**Kick-off: table-mounted four-axis SCARA robot arm**

Our customer supplies motion units to machine builders, who bolt them into assembly and machine-tending cells. The builders drill their tables before the robot arrives, fit their own grippers, and keep the servo amplifiers and safety stop circuit in their own cabinets. They need a long-reach SCARA for light parts.

**Work**
- 5 kg payload, 900 mm reach, 200 mm vertical stroke.
- The tool must also reach in to 360 mm from the shoulder axis, with the elbow bent either way. Shoulder swing at least ±115°.
- Each axis alone: shoulder 200°/s, elbow 300°/s, lift 650 mm/s, roll 1,200°/s.
- Press 150 N straight down anywhere in the work area.
- Repeat a position within ±0.05 mm.
- Two shifts a day, in dry indoor factories.

**Fit**
- Tables have four M12 holes on 240 × 194 mm and two 10 mm dowels, midway along the 240 mm sides.
- Tool face to ISO 9409-1-63-4-M6. Raised, it must be at least 180 mm above the table.
- Nothing higher than 900 mm above the table. Mass at most 45 kg.
- Three-phase 220 V motor power and 24 V auxiliary supply.
- The gripper needs 15 signal cores, two 4 mm air lines and two 6 mm air lines, all available on the arm.

**Safety**
- The load must not sink when power is cut.
- Fixed stops must back up the controller's limits at shoulder, elbow and lift.
- With the covers on, no finger may reach the running drives.
- No grease may drip on the work.

**Making it**
We will build 400 a year. We are a machining and assembly shop. This volume carries one plastic moulding tool for the whole product, and our fitters work with hand tools.

**Design reasoning**

**What 900 mm asks of the joints**

An error of 0.05 mm at 900 mm is 11 seconds of arc at the shoulder. A planetary reducer with one minute of backlash would already give 0.26 mm, so both arm joints need gears without play.

The axes are vertical, so gravity doesn't load the shoulder and elbow motors; acceleration sizes them. The payload alone has 5 × 0.9² = 4.1 kg m² about the shoulder. With the arm I estimate 13.6. Reaching 200°/s in 0.2 s takes 13.6 × 3.49 / 0.2 = 237 N m.

**Where to put the elbow**

Equal links of 450 mm fold closer to the shoulder, but put 5 × 0.45² = 1.0 kg m² of payload on the elbow. Links of 540 and 360 mm bring that to 0.65 and allow a smaller elbow drive. Reaching in to 360 mm then needs 139° of elbow travel. I take 145°, which gives 320 mm.

The outer arm runs above the first link with a 2 mm gap, so it can fold over it.

**Two joints without play**

Each joint is a cup strain wave set behind a crossed roller bearing.

- **Shoulder:** size 32, 80:1, 118 N m rated and 304 peak, with a 750 W motor. At 100:1, 200°/s would need 3,333 rpm, above the motor's rated 3,000; 80:1 needs 2,667.
- **Elbow:** size 25, 50:1, 127 N m peak, with a 400 W motor. I estimate 1.5 kg m² there, so 300°/s in 0.1 s takes 79 N m.

Both motors can exceed their gears' peak torque, so the controller must limit them.

At the shoulder's flexspline, eight M5 screws on a 40 mm circle each hold 304 / 0.02 / 8 = 1.9 kN by friction. Even 11 kN of preload at a friction of 0.12 gives only 1.3 kN. Diamond-coated shims go into that face and both faces of the bearing's inner ring.

**One shaft that lifts and turns**

A slide with the roll motor at its end would carry another 0.65 kg. A hollow 20 mm ball screw spline leaves both motors in the arm: one nut lifts the shaft, the other turns it.

The lead is 20 mm. The lift motor's 0.64 N m through 24:32 teeth gives 2π × 0.85 / 0.02 = 268 N before losses. A 10 mm lead would need 5,200 rpm for 650 mm/s; this one needs 2,600. Roll goes through two belts, 18:90 and 20:48, or 12:1 in all. The screw nut must turn along with the roll to keep the tool's height.

The slim shaft costs stiffness. At its peak torque the shoulder accelerates the tool at 304 / 13.6 × 0.9 = 20 m/s², and 5 kg then puts 100 N on the shaft sideways. Fully lowered, FL²(L + a)/3EI with L = 271 mm of overhang and a = 113 mm between the bearings, gives about 0.8 mm at the tool face; raised it is under 0.03 mm. A load whose centre hangs lower moves further. Fast swings belong at the top of the stroke.

**Two links from one bar**

Cast links would need two patterns, and new ones for another reach. I use one 130 × 55 mm 6061 extrusion, sawn to 662 and 503 mm.

Three pockets take about 3.5 kg out of the first link (298 × 100 × 44 mm), but leave an open channel that twists easily. A 3 mm plate, bonded and screwed over them, makes a box about fifteen times as stiff in torsion by the thin-wall formulas. The outer beam is milled hollow and is itself the elbow's housing.

**A base set by the motor inside it**

The shoulder joint and its hanging motor take 190 mm below the link. With the link's underside at 200 mm, the motor clears the floor plate by 6.5 mm, and the raised tool face is at 205 mm.

A solid block of 270 × 220 × 185 mm weighs 30 kg, mostly waste. The base is a sand casting in A356 with 8 mm walls and a 14 mm deck; its fits, threads, edges and mounting faces are machined.

**Lines past two turning joints**

Motor shafts fill the centres of both joints, so the lines go outside, in a 28 mm conduit from the base to the elbow. Swivel glands turn with it, and the bundle lies loose inside. I estimate a worst twist of 250° over 1.43 m, or 175° a metre. The cables are rated for 180°, which is too thin a margin on an estimate: the twist has to be worked out before release, and cables rated for more chosen if it grows.

**When control or power fails**

The lift brake holds 0.5 × 32/24 × 2π / 0.02 = 209 N, against about 60 N of load and shaft. The roll motor needs a brake too, or the load would spiral down through the stationary screw nut. Shoulder and elbow have none and can coast. The builders' amplifiers must short both motors' windings when power goes, and the remaining swing has to be measured to place the cell's fence. The controller can't limit the torque then, so the gears' load in such a stop is to be tested.

Two posts stop the shoulder at 132.1° and a puck stops the elbow at 146.2°, all steel cores in urethane sleeves. Rubber bumpers stand 2 mm beyond the lift stroke. An overrun at 100°/s brings ½ × 13.6 × 1.75² = 21 J to a shoulder post. Whether the post survives that isn't shown: what its 14 mm core and 4 mm sleeve take up has to be worked out. Faster, it bends and is replaced.

**What 400 a year allows**

The one mould goes to the ABS cover, with 3 mm walls and 1.5° of draft. It forms the screw wells and the guard round the shaft in one piece. Hubs, motor flanges, nut pulleys and the ABS tube that lengthens this guard are turned. Panels, stands and motor plates are laser-cut sheet, bent where needed. Motors, gears, bearings, the spline unit, belts, brake, seals and connectors are bought.

**Building and servicing**

The shoulder is built on the bench, lowered into the base and screwed down from above. The elbow's gear goes into the beam, and the beam is screwed to the first link from below. The roll belt drops into its channel before the nut bracket closes over it. Shaft, lift drive and elbow motor follow, then the panel and harness. The guard's tube is bonded to the cover on the bench, and the two pass over the shaft's top collar together. The cover is threaded on the conduit first and stays on it when lifted.

Screws tension every belt. Two battery cells back the encoders, so one can be changed at a time. There is no grease port: renewing a joint's grease means taking its motor off.

**Check against the brief**

- **Reach and stroke:** met, 900 and 200 mm. Inner radius met at 320 mm, shoulder met at ±130°.
- **Payload:** drive torque suffices by the estimates above. Gear and bearing life over two shifts is to be tested.
- **Speeds:** met for single axes below 3,000 rpm. The higher limits of 300°/s, 540°/s and 1,120 mm/s run the motors at 4,000 to 4,500 rpm and are to be tested. In combined moves the elbow could see an estimated 132 N m, above its 127, so the controller must slow them.
- **Pressing force:** the drive gives 268 N before losses, enough for 150 N. The reaction lifts the arm, 150 × 0.9 = 135 N m against about 160 N m of weight with the payload, or 116 without it, so the shoulder's bearing may be loaded upward. Position under load is to be tested.
- **Repeatability:** to be tested, with the shaft lowered as the worst case.
- **Tool height:** met, 205 mm. **Overall height:** about 812 mm at the conduit's crown with the arm straight ahead. At 130° of shoulder the glands come from 684 to about 470 mm apart and the bow rises, so its crown there has to be worked out against the 900 mm limit, and tested. A shorter conduit would lower it, but twist the cables more.
- **Mass:** about 38 kg estimated; to be weighed with the harness.
- **Table and gripper lines:** met for the bolts, with four 13 mm holes on 240 × 194 mm, and for the lines, with 15 cores, two 4 mm and two 6 mm tubes ending on the arm's panel. The two 10 mm dowel holes lie midway, but both are round: one must become a slot, or a small error in the table's drilling keeps the base off its dowels.
- **Supplies:** met for motors, brakes and lamp; the encoders also need 5 V from the cabinet. The servo amplifiers must supply it through their encoder ports.
- **Tool face:** met. Holes, pilot, dowel and the 80 mm rim follow the standard. A 76 mm rim would leave 2 mm of play all round in a gripper that centres on it.
- **Power cut:** the brake's torque holds the load, but until the brake closes the load can sink: missed until the builders agree to the cure. How far it drops before the brake closes is to be tested. The amplifiers must hold lift and roll on their stored charge until both brakes have closed, so the stop circuit must cut the brakes' current first and the motors' only after they have closed.
- **Stops:** present on all three axes. A shoulder runaway at full speed brings ½ × 13.6 × 5.24² = 187 J and costs a post. If the sums don't show that the bent post still stops the arm, it must be thicker. Its cast seat, the elbow's puck and the lift's bumpers are to be tested at full speed.
- **Fingers:** met for belts, pulleys and the shaft's top. The guard ends 3 mm above the screw nut's pulley, and a plate closes the beam below. The moulded guard reaches only 486 mm above the table. The shaft's top collar would enter it near the bottom of the stroke and could pinch a finger there. The tube on it reaches 660 mm, so the collar never leaves it, and the 3 mm round the collar admit no finger. The tube is open above: a rising shaft pushes a finger out, and gripper lines can leave the hollow shaft. The conduit's bow, if it stands upright, passes the shaft's axis at 124 mm or more, which leaves 124 − 26 − 14 = 84 mm beside the tube; its sway in fast swings is to be tested. The raised tool flange comes within 7 mm of the beam and can pinch a finger there, so the cell needs its own fence.
- **Grease:** lip seals and O-rings close both joints; to be leak-tested. The greased tool shaft runs bare above the work, with nothing to catch a drip: missed there. How much it sheds is to be tested too. A bellows between beam and tool flange must enclose it, with one end free to turn as the tool rolls. It must stretch to 246 mm and fold into 42 mm between rim and beam, since the bumpers stand 2 mm beyond the stroke at each end; whether it folds that flat has to be worked out.
- **Tooling:** met, one mould; the urethane sleeves and rubber bumpers are plain rings that can be cut from stock.
- **Hand tools:** not shown yet. Room for the keys, and the press fits of pins, bearings and seals, are to be tried on the first robot.

**What comes next**

Four matters hold up the release.

1. Work out the bellows round the tool shaft, which the model below doesn't have yet.
2. Agree the duties of amplifiers and stop circuit with the builders.
3. Work out the conduit's twist and height, and what the shoulder posts can take.
4. Make one of the foot's dowel holes a slot.

design.py (build123d, millimetres) builds the pieces and their assembly, and ends with product, the parts list, where each made piece names the folder of its shop programs. Its other words: bodies: what moves as one, the first standing still; joins: how the copies of a body hold; joints: a tree, each at 0 in the pose drawn; flexible: thin and springy; stops: copies that meet at the end of a range; couples: gears, screws, belts and cables; cables: drawn only; order: each copy with the way it comes from, and how far; show: about six seconds of the product at work; stands: false if it is held, hung or bolted down; mounted: what a wall, door or bench holds; carries: the load of its use; yearly: how many are made in a year; spec: the ratings, loads, sizes and flows of such a product; drives: what moves each axis; tools: tool points with their payload; unit: two parts of one bought reducer or screw. Part 1 of 5:

FILE: design.py
"""Four-axis SCARA robot: 900 mm reach, 5 kg payload, 200 mm stroke."""

import math
from functools import cache
from types import SimpleNamespace as Sizes

from build123d import *


# Axes. The shoulder stands on the origin, and the stretched arm points to -x.
LINK_REACH, ARM_REACH, PAYLOAD = 540, 360, 5
REACH = LINK_REACH + ARM_REACH
SHOULDER_RANGE, ELBOW_RANGE, STROKE, ROLL_RANGE = 130, 145, 200, 360
OVERTRAVEL = 2  # from each end of the stroke to its bumper

# Fits and screws
FIT = 0.02  # clearance of a pilot, taken off the shaft
LEAD_IN = 0.5
PITCH = {3: 0.5, 4: 0.7, 5: 0.8, 6: 1, 8: 1.25, 12: 1.75}
TAP_DRILL = {3: 2.5, 4: 3.3, 5: 4.2, 6: 5, 8: 6.8, 12: 10.2}
THREAD_DEPTH = {3: 9, 4: 12, 5: 13, 6: 15, 8: 18, 12: 24}
CLEARANCE = {3: 3.4, 4: 4.5, 5: 5.5, 6: 6.6, 8: 9}
COUNTERBORE = {4: 8, 5: 9.5, 6: 11, 8: 14}
COUNTERSINK = {3: 6.72, 4: 8.96}  # ISO 10642 heads
NUT_AF, NUT_H = {3: 5.5, 4: 7}, {3: 2.4, 4: 3.2}  # ISO 4032
CAP_HEAD = {3: 5.5, 4: 7, 5: 8.5, 6: 10, 8: 13}  # ISO 4762 heads
DRILL_POINT, REAM_STOCK, REAM_RUN = 140, 0.2, 1.5
DOWEL_D, DOWEL_L, DOWEL_DEPTH, DOWEL_TIGHT = 5, 16, 9, 4.98  # ISO 2338, pressed into a hole reamed 0.02 under
SHEET, PLATE, WASHER_T, BOARD_T = 3, 4, 0.8, 1.6
O_RING, O_GROOVE_W, O_GROOVE_DEPTH = 1.5, 2.2, 1.15

# Base
BASE_FRONT, BASE_REAR, BASE_W, BASE_H, BASE_CHAMFER = -105, 165, 165, 185, 2
BASE_EDGE, RUN_OUT_Y, RUN_OUT_R = 1, 87, 3.5  # chamfer on the upright corners and round the foot, where it runs out short of the walls
FOOT_W, FOOT_T, FOOT_FILLET = 220, 15, 3
FOOT_SKIM, FOOT_SKIM_Y = 2, BASE_W / 2 + 1  # the foot is milled flat for M12 washers, into its cast fillet
WALL_Z = FOOT_T + FOOT_SKIM + FOOT_FILLET  # where the side walls leave that fillet
FOOT_HOLE_D, FOOT_DOWEL_D, FOOT_HOLE_Y, FOOT_HOLE_INSET = 13, 10, 97, 15
BASE_WALL, BASE_DECK, BASE_CORNER, BASE_FILLET, PAD_FILLET, PAD_FLANK = 8, 14, 8, 4, 2, 30
FLOOR_INSET, FLOOR_W, FLOOR_DEPTH, FLOOR_SCREW_X, FLOOR_SCREW_Y = 4, 170, 3.5, (-65, 30, 125), 79.5
WINDOW_W, WINDOW_H, PANEL_Z, PANEL_W, PANEL_H, REAR_BLIND_DEPTH = 124, 120, 90, 140, 150, 9
GLAND_X, GLAND_THREAD, GLAND_PITCH, GLAND_H, GLAND_BORE, CONDUIT_D = 137, 32, 1.5, 43, 25, 28
GLAND_FLANGE_D, GLAND_FLANGE_AF, GLAND_FLANGE_T, GLAND_NECK_D, SWIVEL_Z, SWIVEL_D = 50, 46, 8, 38, 14, 46
GLAND_NECK_H, GLAND_BEAD_Z, GLAND_BEAD, SWIVEL_PLAY, GLAND_STUB, GLAND_MOUTH_R = 28, 23, 1.2, 0.1, 12, 2.5
POST_X, POST_Y, POST_D, POST_H = 145, 47, 22, 28
HOUSING_D, HOUSING_FLATS, HOUSING_RIM, HOUSING_EDGE = 165, 152, 14, 1
HOUSING_BODY, HOUSING_PLAY, HOUSING_PCD, HOUSING_SUNK = 138, 0.15, 150, 6.5

# Both links are lengths of one extrusion.
BAR_W, BAR_H, BAR_CHAMFER, BAR_EDGE, FLUTE_W, FLUTE_DEPTH = 130, 55, 3, 1, 20, 0.6
LINK_Z, LINK_REAR, LINK_FRONT, LINK_GAP = 200, 62, -600, 2
CAP_D, CAP_PCD, LID_GAP, HOME_X, HOME_MOUTH = 85, 74, 0.3, -73, 12
PUCK_X, PUCK_D, PUCK_H = -396, 30, 15
LINK_SKIN, LINK_POCKET_W, POCKET_R = 8, 100, 9
LINK_POCKETS = [(-480, -408), (-384, -271), (-257, -144)]  # the bar is solid where it meets the shoulder's stops
LINK_LAP, LINK_SCREW_COUNT = 12, 7  # a plate, bonded with epoxy all round and screwed along both walls, closes the link to a box
LINK_PLATE_FRONT, LINK_PLATE_REAR, LINK_PLATE_W = LINK_POCKETS[0][0] - LINK_LAP, LINK_POCKETS[-1][1] + LINK_LAP, LINK_POCKET_W + 2 * LINK_LAP
LINK_SCREW_PITCH = (LINK_PLATE_REAR - LINK_PLATE_FRONT - 2 * LINK_LAP) / (LINK_SCREW_COUNT - 1)
ELBOW_WELL_D, RELIEF_DEPTH = 58, 1

# End stops: two posts at the shoulder and a puck at the elbow. A steel core stands on a spigot, and a urethane sleeve is stretched over it
POST_CORE, POST_FILLET, POST_SPIGOT, POST_SEAT = 14, 2, 22, 32
POST_PAD_R, POST_PAD, POST_KNOCK_D, POST_SCREW_Z, POST_SCREW_L = 19, 21, 9, 170, 8  # a block in each rear corner of the base holds the seat
PUCK_CORE, PUCK_GRIP, PUCK_SPIGOT = 20, 6, 16
STOP_SPIGOT_L, STOP_SEAT, BUFFER_STRETCH = 8, 8.5, 0.5

# Mastering. A pin of the dowels' size through the link sets the shoulder at SHOULDER_HOME degrees and the elbow at 0. A gauge
# in the hole under the beam's nose takes the tool flange by its face and its dowel hole, and so sets lift and roll
SHOULDER_HOME, ELBOW_HOME_X, QUILL_HOME_X, HOME_GUIDE, HOME_WAY = 30, 75, -46, 15, 8

# Flanged AC servo motors, 3,000 rpm, with multi-turn absolute encoders
MOTOR_750 = Sizes(watts=750, torque=2.39, side=80, length=105, flange=8, pilot=70, pcd=90, screw=5, shaft=19, out=35, key=(6, 14, 3.5), brake=False, grams=2400)
MOTOR_400 = Sizes(watts=400, torque=1.27, side=60, length=99, flange=6, pilot=50, pcd=70, screw=4, shaft=14, out=30, key=(5, 12, 3), brake=False, grams=1200)
MOTOR_200 = Sizes(watts=200, torque=0.64, side=60, length=80, flange=6, pilot=50, pcd=70, screw=4, shaft=14, out=30, key=(5, 20, 3), brake=False, grams=820)
MOTOR_100 = Sizes(watts=100, torque=0.32, side=40, length=108, flange=6, pilot=30, pcd=45, screw=3, shaft=8, out=25, key=None, brake=True, grams=650)
PILOT_H, ENCODER_L, KEY_SET_BACK, FLAT_DEPTH, PLUG_OUT, PLUG_TIP = 3, 20, 1.5, 0.5, 8, 12

# Shoulder and elbow: a cup strain wave set behind a crossed roller bearing. In a joint's own frame
# z runs from the first link's face toward the motor
BEARING_W, ROLLER, SPLINE_SEAT, SPLINE_PROUD, SPIGOT_L, HUB_PILOT_L = 15, 6, 50, 3, 5, 4
HUB_GRIP, HUB_DOWEL_R, HUB_SCREW_TURN, HUB_SEAL_Z, WAVE_WASHER_D, WAVE_WASHER_PCD = 5.5, 9, 22.5, 7, 38, 30
SHOULDER = Sizes(size=32, ratio=80, kind="cup type", motor=MOTOR_750, screw=5, rated=118, peak=304, speed=300,
                 spline_d=110, spline_w=14, spline_pcd=100, teeth_d=81.28, cup_l=23.8, boss_d=52, boss_t=7, boss_bore=26, boss_pcd=40, input_d=31.4, input_h=6.2,
                 bore=55, outside=120, track=85, inner_pcd=65, outer_pcd=105, sunk=5.4, hub_d=80, hub_thread=13, cavity=86, link_grip=28, relief_d=126,
                 flange_d=136, flange_rim=17, flange_boss=102, flange_room=11, flange_pcd=126, flange_screws=6, flange_turn=30, ring_d=113, motor_ring_d=73, hub_ring=52, seal_d=95)
ELBOW = Sizes(size=25, ratio=50, kind="high-torque cup type (51 N m, 127 peak)", motor=MOTOR_400, screw=4, rated=44, peak=127, speed=540,
              spline_d=85, spline_w=10, spline_pcd=75, teeth_d=63.5, cup_l=21.8, boss_d=40, boss_t=5.5, boss_bore=20, boss_pcd=30, input_d=25.1, input_h=5.2,
              bore=35, outside=95, track=66, inner_pcd=45, outer_pcd=83, sunk=4.4, hub_d=58, hub_thread=9, cavity=66, link_grip=23, relief_d=98,
              flange_d=124, flange_rim=15, flange_boss=78, flange_room=10, flange_pcd=108, flange_screws=4, flange_turn=45, ring_d=90, motor_ring_d=53, hub_ring=32, seal_d=72)
FLANGE_THREAD, CUP_ROOM = 9, 1
SEAL_Z, SEAL_W, SEAL_NOSE, SEAL_NOSE_ANGLE = BEARING_W + 1, 8, 2, 20  # a lip seal on the hub keeps the gear's grease from the bearing
HUB_DOWEL_DEPTH, DOWEL_SLOT_W, DOWEL_SLOT_TRAVEL = 11, 5.05, 2  # the pilot centres a link, and the dowel only clocks it in a radial slot
SHIM_T = 0.15  # diamond-coated shims in the three screwed faces that carry a joint's torque

# Toothed belts and pulleys of the close-fitting GT form: a round groove with a radius at each tip, which the belt's tooth fills
GT5 = Sizes(pitch=5, land=0.572, back=1.3, groove=3, depth=1.97, tip=0.5)
GT3 = Sizes(pitch=3, land=0.381, back=0.9, groove=1.8, depth=1.17, tip=0.25)
LIFT_BELT = Sizes(form=GT5, width=15, teeth=59, big=32, small=24, span=77.24)
ROLL_BELT = Sizes(form=GT5, width=15, teeth=100, big=48, small=20, span=163.48)
MOTOR_BELT = Sizes(form=GT3, width=9, teeth=108, big=90, small=18, span=72.71)
LIFT_PULLEY = Sizes(form=GT5, teeth=LIFT_BELT.small, face=17, flange=1.5, hub=27, hub_l=8, bore=14, key=5, screw=5, screw_l=4, metal="aluminium", grams=55)
PINION = Sizes(form=GT5, teeth=ROLL_BELT.small, face=17, flange=1.5, hub=26, hub_l=2, bore=12, key=4, screw=0, metal="steel", grams=100)
WHEEL = Sizes(form=GT3, teeth=MOTOR_BELT.big, face=12, flange=0, hub_l=0, bore=12, key=4, screw=0, metal="aluminium", grams=176)
ROLL_PULLEY = Sizes(form=GT3, teeth=MOTOR_BELT.small, face=10.3, flange=1.2, hub=20, hub_l=7.5, bore=8, key=0, screw=4, screw_l=5, metal="aluminium", grams=11)
FLANGE_OUT = 2.3

# Outer arm. Its own frame has the elbow on the origin and the beam's underside on z = 0.
ARM_Z = LINK_Z + BAR_H + LINK_GAP
BEAM_REAR, BEAM_FRONT, QUILL_X = 88, -415, -ARM_REACH
LIFT_X, IDLER_X = QUILL_X + LIFT_BELT.span, QUILL_X + ROLL_BELT.span
ROLL_X = IDLER_X + MOTOR_BELT.span
NOSE_R, NOSE_FLOOR, TAIL_R = 41, 33, 21  # the roll belt's channel, open above
BELLY_FRONT, BELLY_STEP, BELLY_REAR, BELLY_RIM, BEAM_DECK = -306, -174, -76, 13, 10  # the beam is hollow from below
BELLY_W, BEAM_PLATE_W, BEAM_PLATE_SCREW_Y = 104, 114, 42
LEDGE_W, LEDGE_Z, LEDGE_T, LEDGE_FRONT, LEDGE_REAR, LEDGE_WINDOW = 88, 43, 8, ROLL_X - 45, ROLL_X + 26, 44  # the roll motor's seat

# Ball screw spline, 20 x 20, with two nuts that each turn in a flanged bearing ring
QUILL_D, QUILL_BORE, QUILL_LEAD, QUILL_Z, QUILL_TOP, GROOVE_R, GROOVE_DEPTH = 20, 14, 20, 214, 655, 1.6, 1
RING_D, RING_FLANGE_D, RING_FLANGE_T, RING_PCD = 56, 72, 6, 64
SPLINE_NUT = Sizes(d=44, length=63, pcd=36, ring_l=30, seat=10, end=1)
SCREW_NUT = Sizes(d=40, length=48, pcd=31, ring_l=28, seat=140, end=106)
BELL_Z, BELL_TEETH_H, BELL_HUB_D, BELL_WEB, NUT_PILOT_L, PULLEY_BORE = 35.5, 17, 54, 6, 2, 21
DRUM_H, DRUM_TEETH_H, DRUM_SKIRT_D, DRUM_SUNK, DRUM_WELL_D, DRUM_CUP = 20, 19, 44, 10, 28, 4.5
NUT_FLOAT = 0.4  # the screw nut finds its place as the quill is stroked, and is then screwed tight
BUMPER_D, BUMPER_BORE, BUMPER_T, BUMPER_CUP_D, TOOL_CUP = 40, 22, 13, 39, 7
THRUST_D, THRUST_T = 38, 1.5  # the upper bumper turns with the screw nut; the collar lands on a slippery washer, and so can't jam on it
COLLAR_D, COLLAR_H, COLLAR_SCREW_X, COLLAR_SEAT, SLIT_W = 40, 12, -14.5, 5, 1.5
TOOL_Z, TOOL_D, TOOL_T, TOOL_HUB_D, TOOL_H, TOOL_SCREW_X, TOOL_SCREW_Z, TOOL_SEAT = 205, 80, 8, 45, 45, -16, (21, 32), 6
TOOL_PCD, TOOL_PILOT_D, TOOL_PILOT_DEPTH, TOOL_DOWEL_D = 63, 40, 6, 6  # hole pattern and pilot of ISO 9409-1-63-4-M6
CROSS_SLIT_Z, SAW_D, SAW_X, SAW_Z = 14, 80, -31, 49  # the clamp's slit runs out at a cross slit, and leaves face and pilot whole
CLOCK_Z, CLOCK_SCREW_L, QUILL_FLAT, QUILL_FLAT_L = 26, 12, 0.8, 6  # a set screw in a notch of the quill clocks the flange

# Nut bracket, from the quill axis on the beam's top
BRACKET_H, BRACKET_DECK, BRACKET_NOSE_R = SCREW_NUT.seat - BAR_H, 14, 38
BRACKET_FRONT, BRACKET_WINDOW, BRACKET_REAR, BRACKET_W, BRACKET_INSIDE, BRACKET_R = 26, 43, 114, 96, 68, 10.5
BRACKET_Y, BRACKET_SCREW_X, BRACKET_DOWEL_X, BRACKET_GRIP = 41, (42, 105), 70, 25

# Sliding motor plates, from their motor's axis
SLOT_TRAVEL, TAB_H = 5, 26
LIFT_PLATE = Sizes(front=-35, rear=47, width=BRACKET_W, slot_x=(-22, 16), slot_y=BRACKET_Y, tab_w=18, notch=43, screw_y=BRACKET_Y - 1, screw_z=-17, pilot_play=0)
ROLL_PLATE = Sizes(front=-30, rear=22, width=84, slot_x=(-13, 12), slot_y=36, tab_w=22, notch=-25, screw_y=29, screw_z=16, pilot_play=0.4)

# Lift brake, spring applied, 0.5 N m, over the motor pulley
BRAKE_D, BRAKE_L, BRAKE_PCD, BRAKE_BORE, BRAKE_HUB_D, BRAKE_HUB_L, BRAKE_DISC, BRAKE_ARMATURE = 46, 25, 40, 6, 10.5, 8, 4, 2.5
PULLEY_GAP, STANDOFF_L, BRAKE_POST_X, BRAKE_POST_Y, BRAKE_PLATE_BORE, BRAKE_PLATE_T = 6, 35, 36, 37, 12, 4.8
STANDOFF_D, STANDOFF_SPIGOT_D, STANDOFF_SPIGOT_L, STANDOFF_SEAT = 10, 6, 1.3, 1.5  # spigots at both ends centre the brake on the motor's pilot
STUB_D, STUB_T, STUB_PCD, STUB_PILOT_L, STUB_L, STUB_KEY = 31, 3, 22, 3, 21, (2, 8, 1.2)

# Intermediate shaft of the roll drive, on two 6902 bearings
CARRIER_L, CARRIER_W, CARRIER_T, CARRIER_BOSS_D, CARRIER_H, CARRIER_LIP, CARRIER_LIP_D, CARRIER_SLOT = 48, 74, 10, 38, 36, 2, 24, (14, 30)
WING_L, WING_R, JACK_Y, JACK_L = 10, 5, 42.5, 40  # jack screws in two wings push the carrier away from the nut bracket
BALL_BORE, BALL_OD, BALL_W, BALL_RING_D, BALL_GAP, BALL_PRESS = 15, 28, 7, 19.2, 16, 0.01
CIRCLIP_D, CIRCLIP_T, CIRCLIP_GROOVE_W = 29.4, 1.2, 1.3  # DIN 472 28 x 1.2
IDLER_STEP, IDLER_COLLAR_D, IDLER_KEY, IDLER_SHORT, WHEEL_WASHER_D = 54, 18, (4, 28, 2.5), 0.5, 22

# Cover, from the elbow axis on the beam's top
COVER_H, COVER_W, COVER_DRAFT, COVER_EDGE, COVER_WALL = 174, 110, 1.5, 7, 3
BULGE_X, BULGE_R, BULGE_BLEND = -6, 71.5, 25
SLOPE_X, SLOPE_ANGLE, SLOPE_BLEND = -136, 7, 200
TERRACE_H, TERRACE_R, TERRACE_REAR, SPOUT_R, SPOUT_BORE, DOME_X, DOME_R, SMALL_EDGE = 161, 42, -215, 29, 43, -284, 25.5, 2
HUMP_REAR, HUMP_W, HUMP_H, HUMP_DRAFT, HUMP_CORNER, HUMP_EDGE = 85, 94, 88, 6, 22, 6
LUG_X, LUG_Y, LUG_R, LUG_H, LUG_FLOOR, LUG_BORE = (-307, -97), 59.5, 9, 11, 3.5, 12.5
REAR_LUG_X, REAR_LUG_R = 81, 7
REAR_LUG_BORE = 9  # a flute up the hump's back lets the key reach this screw
LUG_TRAVEL, LUG_COVE, REAR_LUG_COVE = 1, 0.8, 0.3  # the front lugs place the cover; the others have slots along it, which take up its shrinkage
SKIRT_Z, SKIRT_WALL, SKIRT_DRAFT = 122, 2, 1
HATCH_FRONT, HATCH_REAR, HATCH_W, HATCH_R = -105, 40, 60, 10
GUARD_D, GUARD_BORE, GUARD_FOOT_D, GUARD_SOCKET, GUARD_LAP, GUARD_TOP = 52, 46, 64, 58.1, 10, QUILL_TOP + 5  # a tube on the spout, which the top collar never leaves

# User panel under the cover's hatch, on two stands
USER_Z = BAR_H + COVER_H - COVER_WALL - 1
USER_FRONT, USER_REAR, USER_W, USER_CLIP = -112, 44, 82, 16
TOP_GLAND_X, SMALL_AIR_X, LARGE_AIR_X, AIR_Y, DSUB_X = -7, -68, -46, 12, -91
BUTTON_AT, LAMP_AT, LAMP_DOME_D, LAMP_H = (27, -16), (21, 17), 11, 14
STAND_L, STAND_Y, STAND_FOOT_Y, STAND_TOP_Y, STAND_FOOT_SCREW, STAND_TOP_SCREW = 40, 43, 58, 25, (12, 52), (13, 31.5)

# Connectors, fittings and boards
POWER = Sizes(at=(0, 3), barrel=24, out=13, thread=25, nut=30, pin=1, rings=[(15, 9), (6.5, 4)], key_turn=0, earth_lead=2)  # on the rear panel
SIGNAL = Sizes(at=(26, -31), barrel=20, out=18, thread=20, nut=24, pin=0.8, rings=[(12, 15), (7, 8), (0, 1)], key_turn=90, earth_lead=0)
SOCKET_IN, SOCKET_WALL, SOCKET_WELL, PIN_L = 16, 2, 10, 6
REAR_DSUB_AT, BATTERY_AT, REAR_AIR_X, REAR_AIR_Y = (52, -5), (-38, 0), (28, 51), {4: 50, 6: 28}
DSUB_FLANGE_W, DSUB_FLANGE_H, DSUB_FLANGE, DSUB_HOLES, DSUB_HOLE_D, DSUB_SLANT = 39.3, 12.5, 1, 33.3, 3.2, 10  # D-sub DA-15, IEC 60807 shell size 2
DSUB_FRONT, DSUB_SHELL, DSUB_CUT_OUT = (24.6, 7.9, 2.5), (27.5, 10.7, 3), (30.5, 13, 2.1)  # length, height and radius of nose, rear shell and the cut-out for front mounting
DSUB_NOSE_L, DSUB_SHELL_L, DSUB_BACK, SCREWLOCK_L, SCREWLOCK_STUD = 6, 4, 12, 5, 8
UNION_THREAD, UNION_HEX, UNION_OUT, UNION_IN = {4: 12, 6: 14}, {4: 14, 6: 17}, 19, 14
BUTTON_THREAD, BUTTON_BACK, LAMP_THREAD, LAMP_BACK, PANEL_PLAY = 12, 23, 12, 24, 0.4
ARM_BOARD = Sizes(length=36, width=72, holes=(13.5, 31), x=-80, stand=20)
ARM_HEADERS = {"J1": (0, -19, 4), "J2": (-9, 20, 2), "J3": (9, 20, 2), "J4": (9, 8, 2), "J5": (-9, 8, 2)}  # x, y and pins
BATTERY_BOARD = Sizes(length=104, width=44, holes=(47, 17), stand=10, cell_x=12, cell_y=9.5, header=(-38, 0))
HEADER_PITCH, HEADER_H, CELL_D, CELL_L, HOLDER_L, HOLDER_W, HOLDER_FLOOR = 2.5, 10, 14.3, 50.3, 56.5, 16.5, 1.5  # JST XH and AA
HOLDER_HOLE_D, HOLDER_HOLES = 2.64, [(-23.24, 6), (23.24, -6)]  # Keystone 2460

# Protective earth: a bar on the rear panel, a milled pad in the base, two points on the beam and one under the user panel
EARTH_BAR = Sizes(at=(22, -52), length=66, width=8, height=10, ways=7, pitch=7, holes=28, thread=8)
BASE_EARTH_AT, EARTH_PAD, EARTH_PAD_W, ARM_EARTH_AT, USER_EARTH_AT, LUG_L, LUG_BARREL = (40, -68), 2, 18, (-66, 44), (-55, 33), 18, 2.45

# Plug plate behind the rear panel. Every motor, encoder and brake lead ends here in a keyed plug with click-in contacts
PLUG_PLATE = Sizes(left=-38, right=60, low=-47, high=10, stand=70, posts=[(-6, -41), (52, -41), (31, 4)], pitch=20)
COUPLERS = {"Motor": Sizes(poles=6, pitch=4.2, first=-17, y=-10, count=4, rating="600 V 9 A, earth contact leading"),  # three phases, earth, screen, one spare
            "Encoder": Sizes(poles=8, pitch=3, first=-11, y=-28, count=4, rating="60 V 3 A"),  # 5 V pair, data pair, battery pair, screen, one spare
            "Brake": Sizes(poles=4, pitch=3, first=-29, y=-28, count=1, rating="60 V 3 A")}
COUPLER_OUT, COUPLER_IN, COUPLER_WALL, COUPLER_WELL, COUPLER_BARB, COUPLER_TIP = 8, 13, 0.8, 7, 0.6, 17

# Harness. The bundle lies loose in the conduit and in both glands, so that it can twist over the whole way from the tie in the base to the main ties in the arm.
# It is laid up in whole turns over the bow: each line then runs as far on the inside of the bend as on its outside, however the bow swings
POWER_D, ENCODER_D, BRAKE_LEAD_D, WIRE_D, USER_D, BEND, STRAIGHT = 5, 4.5, 4, 3, 6, 3.4, 2
CONDUIT_BORE, LAY_TURNS = 24, 2
LOOP_X, TURN_X, OVER_Z, USER_OVER = 110, 57, {"Motor": 114, "Encoder": 108, "Brake": 108}, (128, 26, 112)  # in the base
GATHER_Z, AIR_Z, HANG_Z = {4: 160, 6: 146}, {4: 183, 6: 187}, 196  # where the air tubes bend under the two glands, and the leads under the arm's
LAY = {"elbow power": (POWER_D, 3.3, -7.3), "lift power": (POWER_D, 2.8, -2.3), "roll power": (POWER_D, 7.8, -1.7), "brakes": (BRAKE_LEAD_D, -1.1, -8.4), "earth": (WIRE_D, -0.2, -5),
       "elbow encoder": (ENCODER_D, 4.8, 6.7), "lift encoder": (ENCODER_D, 7.6, 3.1), "roll encoder": (ENCODER_D, 0.5, 8.2), "user": (USER_D, 0.8, 2.9),
       "small air 1": (4, -8.4, -1.4), "small air 2": (4, -8, 2.7), "large air 1": (6, -4.7, -4.9), "large air 2": (6, -4.3, 6.1)}  # diameter, and place in the glands
LINE_D = {line: d for line, (d, _, _) in LAY.items()} | dict.fromkeys(("lift brake", "roll brake", "button", "lamp", "panel earth"), WIRE_D)
CONDUIT_ARCH = [(43, 604, 118), (-36, 701, 139), (-165, 777, 160), (-280, 798, 180), (-372, 782, 199), (-449, 742, 217), (-496, 694, 235)]  # x, z and heading

# Cable ties with a screw eye: one on a tongue of the base, three on a plate at each stand, and one on a post on the bearing carrier
TIE_W, TIE_T, TIE_HEAD_L, TIE_HEAD_W, TIE_HEAD_H, TIE_HOLE, TIE_EYE_T = 3.6, 1.2, 6.4, 8.8, 4.6, 4.4, 1.8
BASE_TIE_AT, TONGUE_W, TIE_POST_Y, TIE_POST_L, TIE_POST_STUD = (11, 44), 14, 28, 70, 8
TIE_PLATE = Sizes(width=14, z=205, screws=[(-12, 0), (12, 0)], main=(-58, 0), front=(-125, 0), drop=(-69, -60))  # its holes, from the middle of the stand at height z
TIE_LOOPS = {"Base tie": 16, "Main tie": 12.2, "Drop tie": 9, "Power front tie": 5, "Signal front tie": 7.4, "Carrier tie": 9.4}  # as drawn tight
TIED = {  # where the row begins, and the lines in their order round the loop; a line that is not named lies in the middle
    "Base tie-1": (315, ["lift power", "roll encoder", "roll power", "elbow encoder", "lift encoder", "elbow power", "earth", "brakes"]),
    "Main tie-1": (45, ["lift power", "elbow power", "button", "brakes", "earth", "roll power"]),
    "Main tie-2": (255, ["user", "lift encoder", "elbow encoder", "lamp", "roll encoder"]),
    "Drop tie-1": (270, ["brakes", "earth", "button", "elbow power"]),
    "Drop tie-2": (135, ["elbow encoder", "panel earth", "roll brake", "lift brake", "lamp"]),
    "Power front tie-1": (0, []),
    "Signal front tie-1": (150, ["lift brake", "lift encoder"]),
    "Carrier tie-1": (45, ["lift brake", "lift encoder", "lift power"])}

UP, DOWN = (Align.CENTER, Align.CENTER, Align.MIN), (Align.CENTER, Align.CENTER, Align.MAX)
FLIP = Rot(180, 0, 0)


def polar(pcd, count, start=0):
    turns = [math.radians(start + k * 360 / count) for k in range(count)]
    return [(pcd / 2 * math.cos(a), pcd / 2 * math.sin(a)) for a in turns]


def both_sides(xs, y):
    return [(x, side * y) for x in xs for side in (-1, 1)]


def four(x, y):
    return both_sides((-x, x), y)


def moved(points, dx):
    return [(x + dx, y) for x, y in points]


def on_top(points, z):
    """Places on a face that looks up."""
    return [Pos(x, y, z) for x, y in points]


def underneath(points, z):
    """Places on a face that looks down."""
    return [Pos(x, y, z) * FLIP for x, y in points]


# Hole patterns
FOOT_HOLES = both_sides((BASE_FRONT + FOOT_HOLE_INSET, BASE_REAR - FOOT_HOLE_INSET), FOOT_HOLE_Y)
FOOT_DOWELS = both_sides([(BASE_FRONT + BASE_REAR) / 2], FOOT_HOLE_Y)
FLOOR_SCREWS, POSTS = both_sides(FLOOR_SCREW_X, FLOOR_SCREW_Y), both_sides([POST_X], POST_Y)
HOUSING_SCREWS, HOUSING_DOWEL, HOUSING_HOME = polar(HOUSING_PCD, 6), polar(HOUSING_PCD, 1, 150), polar(2 * HOME_X, 1, SHOULDER_HOME)
PANEL_SCREWS = four(PANEL_W / 2 - 10, PANEL_H / 2 - 7)
REAR_BLIND, REAR_THROUGH = [p for p in PANEL_SCREWS if p[1] > 0], [p for p in PANEL_SCREWS if p[1] < 0] + [BASE_EARTH_AT, BASE_TIE_AT]
CAP_SCREWS = polar(CAP_PCD, 2, HUB_SCREW_TURN)
ELBOW_CAP_SCREWS = moved(polar(CAP_PCD, 2, -HUB_SCREW_TURN), -LINK_REACH)
LINK_PLATE_SCREWS = both_sides([LINK_PLATE_FRONT + LINK_LAP + k * LINK_SCREW_PITCH for k in range(LINK_SCREW_COUNT)], (LINK_POCKET_W + LINK_LAP) / 2)
BEAM_PLATE_SCREWS = both_sides((BELLY_FRONT - BELLY_RIM / 2, BELLY_REAR + BELLY_RIM / 2), BEAM_PLATE_SCREW_Y)
LINK_HOME, BEAM_HOMES = [(ELBOW_HOME_X - LINK_REACH, 0)], [(ELBOW_HOME_X, 0), (QUILL_X + QUILL_HOME_X, 0)]
HUB_DOWEL, WAVE_SCREWS = [(HUB_DOWEL_R, 0)], polar(WAVE_WASHER_PCD, 3, 30)
RING_SCREWS = polar(RING_PCD, 6, 30)
BRACKET_SCREWS, BRACKET_DOWELS = both_sides(BRACKET_SCREW_X, BRACKET_Y), both_sides([BRACKET_DOWEL_X], BRACKET_Y)
BRACKET_DOWEL_HOLE, BRACKET_DOWEL_SLOT = BRACKET_DOWELS  # one dowel places the bracket, and the other only clocks it in a slot
BRAKE_POSTS = [(0, -BRAKE_POST_Y), (0, BRAKE_POST_Y), (BRAKE_POST_X, 0)]
BRAKE_SCREWS, STUB_SCREWS = polar(BRAKE_PCD, 3, 60), polar(STUB_PCD, 3, 30)
CARRIER_SCREWS, SIDE_LUGS = four(*CARRIER_SLOT), both_sides(LUG_X, LUG_Y)
LUGS, FRONT_LUGS = SIDE_LUGS + [(REAR_LUG_X, 0)], both_sides(LUG_X[:1], LUG_Y)
STAND_FOOT_SCREWS, STAND_TOP_SCREWS = four(*STAND_FOOT_SCREW), four(*STAND_TOP_SCREW)
ARM_BOARD_SCREWS = moved(four(*ARM_BOARD.holes), ARM_BOARD.x)
BATTERY_SCREWS = [(BATTERY_AT[0] + y, BATTERY_AT[1] + x) for x, y in four(*BATTERY_BOARD.holes)]
CELL_HOLDERS = both_sides([BATTERY_BOARD.cell_x], BATTERY_BOARD.cell_y)
REAR_AIR = {tube: [(x, y) for x in REAR_AIR_X] for tube, y in REAR_AIR_Y.items()}
USER_AIR = {4: both_sides([SMALL_AIR_X], AIR_Y), 6: both_sides([LARGE_AIR_X], AIR_Y)}
REAR_DSUB_SCREWS = [(REAR_DSUB_AT[0], REAR_DSUB_AT[1] + side * DSUB_HOLES / 2) for side in (-1, 1)]
EARTH_BAR_HOLES, EARTH_WAYS = polar(2 * EARTH_BAR.holes, 2), [((k - (EARTH_BAR.ways - 1) / 2) * EARTH_BAR.pitch, 0) for k in range(EARTH_BAR.ways)]
EARTH_BAR_SCREWS = [(EARTH_BAR.at[0] + x, EARTH_BAR.at[1]) for x, _ in EARTH_BAR_HOLES]
ARM_EARTHS = both_sides(ARM_EARTH_AT[:1], ARM_EARTH_AT[1])
USER_DSUB_SCREWS = both_sides([DSUB_X], DSUB_HOLES / 2)
TOOL_SCREWS, TOOL_DOWEL = polar(TOOL_PCD, 4, 45), polar(TOOL_PCD, 1)
for motor in (MOTOR_750, MOTOR_400, MOTOR_200, MOTOR_100):
    motor.screws = polar(motor.pcd, 4, 45)
for plate in (LIFT_PLATE, ROLL_PLATE):
    plate.slots = both_sides(plate.slot_x, plate.slot_y)
for nut in (SPLINE_NUT, SCREW_NUT):
    nut.screws, nut.top = polar(nut.pcd, 6), nut.end + nut.length
for wheel in (LIFT_PULLEY, PINION, WHEEL, ROLL_PULLEY):
    wheel.length = wheel.hub_l + wheel.face + 2 * wheel.flange
    wheel.middle = wheel.hub_l + wheel.flange + wheel.face / 2
for coupler in COUPLERS.values():
    coupler.points = [(coupler.first + k * PLUG_PLATE.pitch, coupler.y) for k in range(coupler.count)]
    coupler.width, coupler.height = (coupler.poles / 2 * coupler.pitch + 3, 2 * coupler.pitch + 3)
for joint in (SHOULDER, ELBOW):
    joint.output = SPLINE_SEAT - joint.cup_l  # the flexspline's boss
    joint.hub_top = joint.output - SHIM_T
    joint.face = SPLINE_SEAT + joint.spline_w - SPLINE_PROUD  # the motor flange on the housing
    joint.flange_h = SPLINE_SEAT + joint.motor.out - joint.face
    joint.outer_screws, joint.inner_screws = polar(joint.outer_pcd, 8, HUB_SCREW_TURN), polar(joint.inner_pcd, 8)
    joint.boss_screws, joint.spline_screws = polar(joint.boss_pcd, 8, HUB_SCREW_TURN), polar(joint.spline_pcd, 12)
    joint.flange_holes = polar(joint.flange_pcd, joint.flange_screws, joint.flange_turn)


# Features that many pieces share
def chamfered(corners):
    """The points of an outline whose corners (a, b, c) are chamfered by c."""
    points = []
    for k, (a, b, *cut) in enumerate(corners):
        for other in (corners[k - 1], corners[(k + 1) % len(corners)]) if cut else ():
            share = cut[0] / math.dist((a, b), other[:2])
            points.append((a + (other[0] - a) * share, b + (other[1] - b) * share))
        points += [] if cut else [(a, b)]
    return points


def half_section(corners):
    """The half section of a round piece, from corners (r, z) or (r, z, chamfer)."""
    return Face(Wire.make_polygon([(r, 0, z) for r, z in chamfered(corners)]))


def rounded(corners):
    """A flat outline from corners (x, y, radius)."""
    with BuildSketch() as outline:
        add(Face(Wire.make_polygon([c[:2] for c in corners])))
        for x, y, radius in corners:
            if radius:
                fillet(outline.vertices().sort_by_distance((x, y, 0))[0], radius)
    return outline.sketch


def oblong(front, rear, width, radius):
    """A rounded rectangle that lies along the x axis."""
    return Pos((front + rear) / 2, 0) * rounded([(x * (rear - front) / 2, y * width / 2, radius) for x, y in ((1, 1), (-1, 1), (-1, -1), (1, -1))])


def chamfered_rectangle(front, rear, low, high, size):
    return Face(Wire.make_polygon(chamfered([(front, low, size), (rear, low, size), (rear, high, size), (front, high, size)])))


def round_cut(corners):
    add(Solid.revolve(half_section(corners), 360, Axis.Z), mode=Mode.SUBTRACT)


def point_length(d):
    return d / 2 / math.tan(math.radians(DRILL_POINT / 2))


def plain_hole(d, depth):
    Cylinder(d / 2, depth, align=DOWN, mode=Mode.SUBTRACT)


def stepped_hole(d, depth, pilot, run):
    """A blind hole whose first drill ran further and left its point."""
    round_cut([(0, 0), (d / 2, 0), (d / 2, -depth), (pilot / 2, -depth), (pilot / 2, -depth - run), (0, -depth - run - point_length(pilot))])


def tapped_hole(size, depth=None):
    stepped_hole(size, depth or THREAD_DEPTH[size], TAP_DRILL[size], 2.5 * PITCH[size])


def dowel_hole(d=DOWEL_TIGHT, depth=DOWEL_DEPTH):
    stepped_hole(d, depth, DOWEL_D - REAM_STOCK, REAM_RUN)


def counterbored_hole(size, sunk, depth):
    plain_hole(CLEARANCE[size], depth)
    plain_hole(COUNTERBORE[size], sunk)


def countersunk_hole(size, depth):
    plain_hole(CLEARANCE[size], depth)
    round_cut([(0, 0), (COUNTERSINK[size] / 2, 0), (0, -COUNTERSINK[size] / 2)])


def seat(d, depth):
    """An H7 bore with its lead-in."""
    round_cut([(0, 0), (d / 2 + LEAD_IN, 0), (d / 2, -LEAD_IN), (d / 2, -depth), (0, -depth)])


def ring_groove(inside, outside, depth):
    round_cut([(inside / 2, 0), (outside / 2, 0), (outside / 2, -depth), (inside / 2, -depth)])


def hexagon(across, z, height):
    extrude(Pos(0, 0, z) * Face(Wire.make_polygon(polar(across / math.cos(math.pi / 6), 6))), height, dir=(0, 0, 1))


def hex_socket(across, z, depth):
    extrude(Pos(0, 0, z) * Face(Wire.make_polygon(polar(across / math.cos(math.pi / 6), 6))), depth, dir=(0, 0, -1), mode=Mode.SUBTRACT)


def keyseat(shaft, key, middle):
    """A DIN 6885 keyseat on the +y side of an upright shaft."""
    width, length, depth = key
    with BuildSketch() as slot:
        SlotOverall(length, width, rotation=90)
    extrude(Plane((0, shaft / 2 - depth, middle), x_dir=(-1, 0, 0), z_dir=(0, 1, 0)) * slot.sketch, width, mode=Mode.SUBTRACT)


def keyway(bore, width):
    """A DIN 6885 keyway on the +y side of a hub."""
    Box(width, bore / 2 + 0.45 * width + 0.1, 200, align=(Align.CENTER, Align.MIN, Align.CENTER), mode=Mode.SUBTRACT)


def tip_radius(form, teeth):
    return teeth * form.pitch / (2 * math.pi) - form.land


def blank_radius(form, teeth):
    return tip_radius(form, teeth) + form.groove / 2


def groove_points(form, rim, play=0):
    """Three arcs through seven points make the groove on the +y side of a rim: tip radius, round bottom, tip radius."""
    centre, radius, tip = Vector(0, rim - form.depth + form.groove / 2), (form.groove - play) / 2, form.tip + play / 2
    turn = math.acos((centre.Y ** 2 + (rim - tip) ** 2 - (radius + tip) ** 2) / (2 * centre.Y * (rim - tip)))
    land = Vector(math.sin(turn), math.cos(turn)) * rim
    pivot = land * (1 - tip / rim)
    flank = centre + (pivot - centre).normalized() * radius
    half = [flank, pivot + ((flank + land) / 2 - pivot).normalized() * tip, land]
    return [Vector(-p.X, p.Y) for p in half[::-1]] + [centre - Vector(0, radius)] + half


def arcs_through(points):
    return [Edge.make_three_point_arc(*points[k:k + 3]) for k in range(0, len(points) - 2, 2)]


def cut_teeth(form, teeth, z, height):
    """Cuts a blank down to its toothed rim; the first groove lies on +y."""
    rim, step = tip_radius(form, teeth), -360 / teeth
    tooth = groove_points(form, rim) + [Vector(0, rim).rotate(Axis.Z, step / 2)]
    points = [point.rotate(Axis.Z, k * step) for k in range(teeth) for point in tooth]
    waste = Face(Wire.make_circle(rim + 2 * FLANGE_OUT), [Wire(arcs_through(points + points[:1]))])
    extrude(Pos(0, 0, z) * waste, height, dir=(0, 0, 1), mode=Mode.SUBTRACT)


# Base
def base_room(stock=0):
    """The cored inside of the base, open below, with blocks under the stops and a pad for the earth lug"""
    with BuildPart() as room:
        extrude(oblong(BASE_FRONT + BASE_WALL, BASE_REAR - BASE_WALL, BASE_W - 2 * BASE_WALL, BASE_CORNER), BASE_H - BASE_DECK)
        fillet(room.edges().group_by(Axis.Z)[-1], BASE_FILLET)
        with BuildSketch(Plane.XY.offset(BASE_H - BASE_DECK)):
            with Locations(both_sides([BASE_REAR], BASE_W / 2)):
                RectangleRounded(2 * (BASE_REAR - POST_X + POST_PAD_R), BASE_W - 2 * (POST_Y - POST_PAD_R), POST_PAD_R)
        extrude(amount=-POST_PAD, mode=Mode.SUBTRACT)
        fillet(room.edges(Select.NEW), PAD_FILLET)
        with BuildSketch(Pos(BASE_REAR - BASE_WALL, BASE_EARTH_AT[0])):
            Trapezoid(EARTH_PAD_W + 2 * EARTH_PAD / math.tan(math.radians(PAD_FLANK)), EARTH_PAD + stock, PAD_FLANK, rotation=90, align=(Align.CENTER, Align.MIN))
        extrude(amount=PANEL_Z - WINDOW_H / 2, mode=Mode.SUBTRACT)
    return room.part


def base_section():
    with BuildSketch() as section:
        Rectangle(BASE_W, BASE_H, align=(Align.CENTER, Align.MIN))
        Rectangle(FOOT_W, FOOT_T + FOOT_SKIM, align=(Align.CENTER, Align.MIN))
        fillet([v for v in section.vertices() if abs(v.Y - FOOT_T - FOOT_SKIM) < 0.01 and abs(v.X) < FOOT_W / 2 - 1], FOOT_FILLET)
        with Locations([(side * FOOT_W / 2, FOOT_T) for side in (-1, 1)]):
            Rectangle(FOOT_W - 2 * FOOT_SKIM_Y, FOOT_SKIM + FOOT_FILLET, align=(Align.CENTER, Align.MIN), mode=Mode.SUBTRACT)
        chamfer([v for v in section.vertices() if abs(v.X) > FOOT_W / 2 - 0.01], BASE_EDGE)
    return section.sketch


def floor_outline(gap=0):
    return oblong(BASE_FRONT + FLOOR_INSET + gap, BASE_REAR - FLOOR_INSET - gap, FLOOR_W - 2 * gap, POCKET_R - gap)


REAR_FACE = Plane.YZ.offset(BASE_REAR).shift_origin((BASE_REAR, 0, PANEL_Z))


def base_window():
    """The opening behind the rear panel. A tongue hangs into it and carries the harness's tie."""
    half, top, (x, y), r = WINDOW_W / 2, WINDOW_H / 2, BASE_TIE_AT, TONGUE_W / 2
    tongue = [(x + r, top, BASE_FILLET), (x + r, y - r, BASE_FILLET), (x - r, y - r, BASE_FILLET), (x - r, top, BASE_FILLET)]
    return rounded([(-half, -top, BASE_CORNER), (half, -top, BASE_CORNER), (half, top, BASE_CORNER), *tongue, (-half, top, BASE_CORNER)])


def post_screw_places(x):
    return [Pos(x, y, POST_SCREW_Z) * Rot(0, 90, 0) for _, y in POSTS]


def make_base():
    with BuildPart() as base:
        extrude(Plane.YZ.offset(BASE_FRONT) * base_section(), BASE_REAR - BASE_FRONT)
        chamfer(base.edges().group_by(Axis.Z)[-1], BASE_CHAMFER)
        extrude(Plane.XZ * chamfered_rectangle(BASE_FRONT, BASE_REAR, 0, BASE_H, BASE_EDGE), FOOT_W, both=True, mode=Mode.INTERSECT)
        with BuildSketch():
            with Locations(both_sides((BASE_FRONT, BASE_REAR), FOOT_W / 2)):
                RegularPolygon(BASE_EDGE, 4)
        with BuildSketch(Plane.XY.offset(WALL_Z)):
            with Locations(both_sides((BASE_FRONT, BASE_REAR), BASE_W / 2)):
                RegularPolygon(BASE_EDGE, 4)
        extrude(amount=BASE_H, mode=Mode.SUBTRACT)
        with BuildSketch(Plane.XY.offset(FOOT_T)):
            with Locations(both_sides((BASE_FRONT + BASE_EDGE - RUN_OUT_R, BASE_REAR - BASE_EDGE + RUN_OUT_R), FOOT_W / 2)):
                SlotCenterToCenter(FOOT_W - 2 * RUN_OUT_Y, 2 * RUN_OUT_R, rotation=90)
        extrude(amount=-2 * BASE_EDGE, taper=45, mode=Mode.SUBTRACT)
        add(base_room(), mode=Mode.SUBTRACT)
        extrude(floor_outline(), FLOOR_DEPTH, mode=Mode.SUBTRACT)
        with Locations(underneath(FLOOR_SCREWS, FLOOR_DEPTH)):
            tapped_hole(3)
        extrude(REAR_FACE * base_window(), -2 * BASE_WALL, mode=Mode.SUBTRACT)
        with Locations([REAR_FACE.location * place for place in on_top(REAR_THROUGH, 0)]):
            plain_hole(4, BASE_WALL + EARTH_PAD)
        with Locations([REAR_FACE.location * place for place in on_top(REAR_BLIND, 0)]):
            tapped_hole(4, REAR_BLIND_DEPTH)
        with Locations((0, 0, BASE_H)):
            seat(HOUSING_BODY, BASE_DECK)
        for size, points in ((6, HOUSING_SCREWS), (GLAND_THREAD, [(GLAND_X, 0)])):
            with Locations(on_top(points, BASE_H)):
                plain_hole(size, BASE_DECK + 2)
        with Locations(on_top(POSTS, BASE_H)):
            seat(POST_SPIGOT, POST_SEAT)
            plain_hole(POST_KNOCK_D, BASE_DECK + POST_PAD)
        with Locations(post_screw_places(BASE_REAR)):
            plain_hole(5, BASE_REAR - POST_X)
        with Locations(on_top(HOUSING_DOWEL, BASE_H)):
            dowel_hole()
        for d, points in ((FOOT_HOLE_D, FOOT_HOLES), (FOOT_DOWEL_D, FOOT_DOWELS)):
            with Locations(on_top(points, FOOT_T)):
                plain_hole(d, FOOT_T)
    return base.part


def make_base_floor():
    with BuildPart() as floor:
        extrude(floor_outline(LID_GAP), SHEET)
        with Locations(underneath(FLOOR_SCREWS, 0)):
            countersunk_hole(3, SHEET)
    return floor.part


def dsub_outline(length, height, radius):
    """The D, with its long side on +y; the length is taken over the rounded corners."""
    slant = math.radians(DSUB_SLANT)
    wide = length / 2 - radius + radius * math.tan(math.pi / 4 + slant / 2)
    narrow = wide - height * math.tan(slant)
    return rounded([(narrow, -height / 2, radius), (wide, height / 2, radius), (-wide, height / 2, radius), (-narrow, -height / 2, radius)])


def dsub_cut_out():
    """The standard cut-out for a DA-15 that is fitted from the front, with a notch for each screwlock"""
    with BuildSketch() as cut_out:
        add(dsub_outline(*DSUB_CUT_OUT))
        SlotCenterToCenter(DSUB_HOLES, DSUB_HOLE_D)
    return cut_out.sketch


def rear_panel_blank():
    with BuildSketch() as blank:
        RectangleRounded(PANEL_W, PANEL_H, 4)
        for d, points in ((CLEARANCE[4], PANEL_SCREWS + EARTH_BAR_SCREWS + PLUG_PLATE.posts), (CLEARANCE[3], BATTERY_SCREWS),
                          *((socket.thread + PANEL_PLAY, [socket.at]) for socket in (POWER, SIGNAL)),
                          *((UNION_THREAD[tube] + PANEL_PLAY, points) for tube, points in REAR_AIR.items())):
            with Locations(points):
                Circle(d / 2, mode=Mode.SUBTRACT)
        with Locations(REAR_DSUB_AT):
            add(dsub_cut_out(), rotation=90, mode=Mode.SUBTRACT)
    return blank.sketch


def make_rear_panel():
    with BuildPart() as panel:
        extrude(rear_panel_blank(), SHEET)
    return panel.part


def plug_plate_blank():
    with BuildSketch() as blank:
        add(Pos(0, (PLUG_PLATE.low + PLUG_PLATE.high) / 2) * oblong(PLUG_PLATE.left, PLUG_PLATE.right, PLUG_PLATE.high - PLUG_PLATE.low, 4))
        with Locations(PLUG_PLATE.posts):
            Circle(CLEARANCE[4] / 2, mode=Mode.SUBTRACT)
        for coupler in COUPLERS.values():
            with Locations(coupler.points):
                Rectangle(coupler.width + 0.2, coupler.height + 4 * COUPLER_WALL + 0.2, mode=Mode.SUBTRACT)
    return blank.sketch


def make_plug_plate():
    with BuildPart() as plate:
        extrude(plug_plate_blank(), SHEET)
    return plate.part


def post_section(stock=0):
    """stock is left on the spigot for grinding."""
    spigot, core = (POST_SPIGOT - FIT) / 2 + stock, POST_CORE / 2
    return [(0, -POST_SEAT), (spigot, -POST_SEAT, LEAD_IN), (spigot, -POST_FILLET), (core, -POST_FILLET), (core, POST_H, LEAD_IN), (0, POST_H)]


PUCK_SECTION = [(CLEARANCE[8] / 2, -STOP_SPIGOT_L), ((PUCK_SPIGOT - FIT) / 2, -STOP_SPIGOT_L, LEAD_IN), ((PUCK_SPIGOT - FIT) / 2, 0), (PUCK_CORE / 2, 0), (PUCK_CORE / 2, PUCK_H, LEAD_IN),
                (COUNTERBORE[8] / 2, PUCK_H), (COUNTERBORE[8] / 2, PUCK_GRIP), (CLEARANCE[8] / 2, PUCK_GRIP)]
POST_BUFFER, PUCK_BUFFER = (POST_CORE - BUFFER_STRETCH, POST_D, POST_H), (PUCK_CORE - BUFFER_STRETCH, PUCK_D, PUCK_H)

def make_shoulder_stop():
    with BuildPart() as post:
        revolve(half_section(post_section()), Axis.Z)
        fillet(post.edges().filter_by(GeomType.CIRCLE).sort_by_distance((0, 0, -POST_FILLET))[0], POST_FILLET)
    return post.part


def make_elbow_stop():
    with BuildPart() as puck:
        revolve(half_section(PUCK_SECTION), Axis.Z)
    return puck.part


def make_shoulder_buffer():
    return tube(*POST_BUFFER)


def make_elbow_buffer():
    return tube(*PUCK_BUFFER)


# Shoulder and elbow
HOUSING_TOP = LINK_Z - BASE_H - HOUSING_RIM
HOUSING_SECTION = [
    (HOUSING_D / 2, HOUSING_TOP, HOUSING_EDGE), (HOUSING_D / 2, HOUSING_TOP + HOUSING_RIM, LEAD_IN), ((HOUSING_BODY - HOUSING_PLAY) / 2, HOUSING_TOP + HOUSING_RIM), ((HOUSING_BODY - HOUSING_PLAY) / 2, SHOULDER.face, 1),
    (SHOULDER.spline_d / 2, SHOULDER.face, LEAD_IN), (SHOULDER.spline_d / 2, SPLINE_SEAT), (SHOULDER.cavity / 2, SPLINE_SEAT, LEAD_IN),
    (SHOULDER.cavity / 2, SEAL_Z + SEAL_W), (SHOULDER.seal_d / 2, SEAL_Z + SEAL_W), (SHOULDER.seal_d / 2, BEARING_W, LEAD_IN),
    (SHOULDER.outside / 2, BEARING_W), (SHOULDER.outside / 2, HOUSING_TOP, LEAD_IN)]


def flipped(points):
    """A pattern as it lies in the shoulder's frame, which is upside down."""
    return [(x, -y) for x, y in points]


def make_shoulder_housing():
    flat, rim = HOUSING_FLATS / 2, HOUSING_TOP + HOUSING_RIM
    side = [(flat - HOUSING_EDGE, HOUSING_TOP), (flat, HOUSING_TOP + HOUSING_EDGE), (flat, rim - LEAD_IN), (flat - LEAD_IN, rim), (HOUSING_D, rim), (HOUSING_D, HOUSING_TOP)]
    with BuildPart() as housing:
        revolve(half_section(HOUSING_SECTION), Axis.Z)
        with BuildSketch(Plane.YZ):  # two flats, with chamfered edges
            Polygon(*side[::-1], align=None)
            mirror(about=Plane.YZ)
        extrude(amount=HOUSING_D, both=True, mode=Mode.SUBTRACT)
        with Locations(underneath(HOUSING_SCREWS, HOUSING_TOP)):
            counterbored_hole(6, HOUSING_SUNK, HOUSING_RIM)
        with Locations(underneath(flipped(HOUSING_DOWEL), HOUSING_TOP)):
            plain_hole(DOWEL_D, HOUSING_RIM)
        with Locations(underneath(flipped(HOUSING_HOME), HOUSING_TOP)):
            dowel_hole(DOWEL_D)
        with Locations(underneath(SHOULDER.outer_screws, BEARING_W) + on_top(SHOULDER.spline_screws, SPLINE_SEAT) + on_top(SHOULDER.flange_holes, SHOULDER.face)):
            tapped_hole(5)
    return housing.part


def hub_section(j, stock=0):
    """stock is left for grinding on the spigot, the seal's land and the flexspline's pilot."""
    spigot, pilot, land, shoulder = (j.bore - FIT) / 2 + stock, (j.boss_bore - FIT) / 2 + stock, j.hub_d / 2 + stock, j.hub_top - CUP_ROOM
    low, high, root = HUB_SEAL_Z - O_GROOVE_W / 2, HUB_SEAL_Z + O_GROOVE_W / 2, j.bore / 2 - O_GROOVE_DEPTH
    nose = [(land, shoulder - SEAL_NOSE), (land - SEAL_NOSE * math.tan(math.radians(SEAL_NOSE_ANGLE)), shoulder)]
    return [(0, -SPIGOT_L), (spigot, -SPIGOT_L, LEAD_IN), (spigot, low), (root, low), (root, high), (spigot, high), (spigot, BEARING_W + SHIM_T),
            (land, BEARING_W + SHIM_T), *nose, (j.boss_d / 2, shoulder), (j.boss_d / 2, j.hub_top),
            (pilot, j.hub_top), (pilot, j.output + HUB_PILOT_L, LEAD_IN), (0, j.output + HUB_PILOT_L)]


def output_hub(j):
    """Carries the flexspline's torque to the bearing's inner ring and centres the link"""
    with BuildPart() as hub:
        revolve(half_section(hub_section(j)), Axis.Z)
        with Locations(on_top(j.inner_screws, j.hub_top)):
            counterbored_hole(j.screw, j.hub_top - BEARING_W - HUB_GRIP, j.hub_top - BEARING_W)
        with Locations(on_top(j.boss_screws, j.hub_top)):
            tapped_hole(j.screw, j.hub_thread)
        with Locations(underneath(HUB_DOWEL, -SPIGOT_L)):
            dowel_hole(depth=HUB_DOWEL_DEPTH)
    return hub.part


def make_shoulder_hub():
    return output_hub(SHOULDER)


def make_elbow_hub():
    return output_hub(ELBOW)


def clamp_ring_blank(j):
    with BuildSketch() as blank:
        Circle(j.boss_d / 2)
        Circle(j.boss_bore / 2, mode=Mode.SUBTRACT)
        with Locations(j.boss_screws):
            Circle(CLEARANCE[j.screw] / 2, mode=Mode.SUBTRACT)
    return blank.sketch


def make_shoulder_clamp_ring():
    with BuildPart() as ring:
        extrude(clamp_ring_blank(SHOULDER), SHEET)
    return ring.part


def make_elbow_clamp_ring():
    with BuildPart() as ring:
        extrude(clamp_ring_blank(ELBOW), SHEET)
    return ring.part


def flange_section(j):
    pilot = j.motor.pilot / 2
    return [(j.flange_d / 2, 0, LEAD_IN), (j.flange_d / 2, j.flange_rim, LEAD_IN), (j.flange_boss / 2, j.flange_rim), (j.flange_boss / 2, j.flange_h, LEAD_IN),
            (pilot, j.flange_h, LEAD_IN), (pilot, j.flange_room), (j.spline_d / 2, j.flange_room), (j.spline_d / 2, 0, LEAD_IN)]


def motor_flange(j):
    """Centres the motor on the circular spline and closes the grease room"""
    with BuildPart() as flange:
        revolve(half_section(flange_section(j)), Axis.Z)
        with Locations(FLIP):
            ring_groove(j.ring_d, j.ring_d + 2 * O_GROOVE_W, O_GROOVE_DEPTH)
        with Locations((0, 0, j.flange_h)):
            ring_groove(j.motor_ring_d, j.motor_ring_d + 2 * O_GROOVE_W, O_GROOVE_DEPTH)
        with Locations(on_top(j.flange_holes, j.flange_rim)):
            plain_hole(CLEARANCE[5], j.flange_rim)
        with Locations(on_top(j.motor.screws, j.flange_h)):
            tapped_hole(j.motor.screw, FLANGE_THREAD)
    return flange.part


def make_shoulder_motor_flange():
    return motor_flange(SHOULDER)


def make_elbow_motor_flange():
    with BuildPart() as flange:
        add(motor_flange(ELBOW))
        with Locations(on_top(STAND_FOOT_SCREWS, ELBOW.flange_rim)):
            tapped_hole(4, FLANGE_THREAD)
    return flange.part


def wave_washer_blank():
    with BuildSketch() as blank:
        Circle(WAVE_WASHER_D / 2)
        Circle(CLEARANCE[5] / 2, mode=Mode.SUBTRACT)
        with Locations(WAVE_SCREWS):
            Circle(CLEARANCE[3] / 2, mode=Mode.SUBTRACT)
    return blank.sketch


def make_wave_generator_washer():
    with BuildPart() as washer:
        extrude(wave_washer_blank(), SHEET)
    return washer.part


# First link
def bar_section():
    half, flute_r = BAR_W / 2, (FLUTE_W ** 2 / 4 + FLUTE_DEPTH ** 2) / (2 * FLUTE_DEPTH)
    with BuildSketch() as section:
        Polygon(*chamfered([(-half, 0, BAR_EDGE), (half, 0, BAR_EDGE), (half, BAR_H, BAR_CHAMFER), (-half, BAR_H, BAR_CHAMFER)]), align=None)
        with Locations([(side * (half - FLUTE_DEPTH + flute_r), BAR_H / 2) for side in (-1, 1)]):
            Circle(flute_r, mode=Mode.SUBTRACT)
    return section.sketch


def bar_length(front, rear):
    """A length of the extrusion. Its cut ends are chamfered like its lower edges"""
    with BuildPart() as bar:
        extrude(Plane.YZ.offset(front) * bar_section(), rear - front)
        extrude(chamfered_rectangle(front, rear, -BAR_W / 2, BAR_W / 2, BAR_EDGE), BAR_H, both=True, mode=Mode.INTERSECT)
        extrude(Plane.XZ * chamfered_rectangle(front, rear, 0, BAR_H, BAR_EDGE), BAR_W, both=True, mode=Mode.INTERSECT)
    return bar.part


def link_plate_outline(gap=0):
    return oblong(LINK_PLATE_FRONT + gap, LINK_PLATE_REAR - gap, LINK_PLATE_W - 2 * gap, POCKET_R - gap)


def link_pockets():
    return [oblong(front, rear, LINK_POCKET_W, POCKET_R) for front, rear in LINK_POCKETS]


DOWEL_SLOT_DEPTH = DOWEL_L - HUB_DOWEL_DEPTH


def dowel_slot():
    with BuildPart() as slot:
        with BuildSketch():
            SlotCenterToCenter(DOWEL_SLOT_TRAVEL, DOWEL_SLOT_W)
        extrude(amount=-DOWEL_SLOT_DEPTH)
    return slot.part
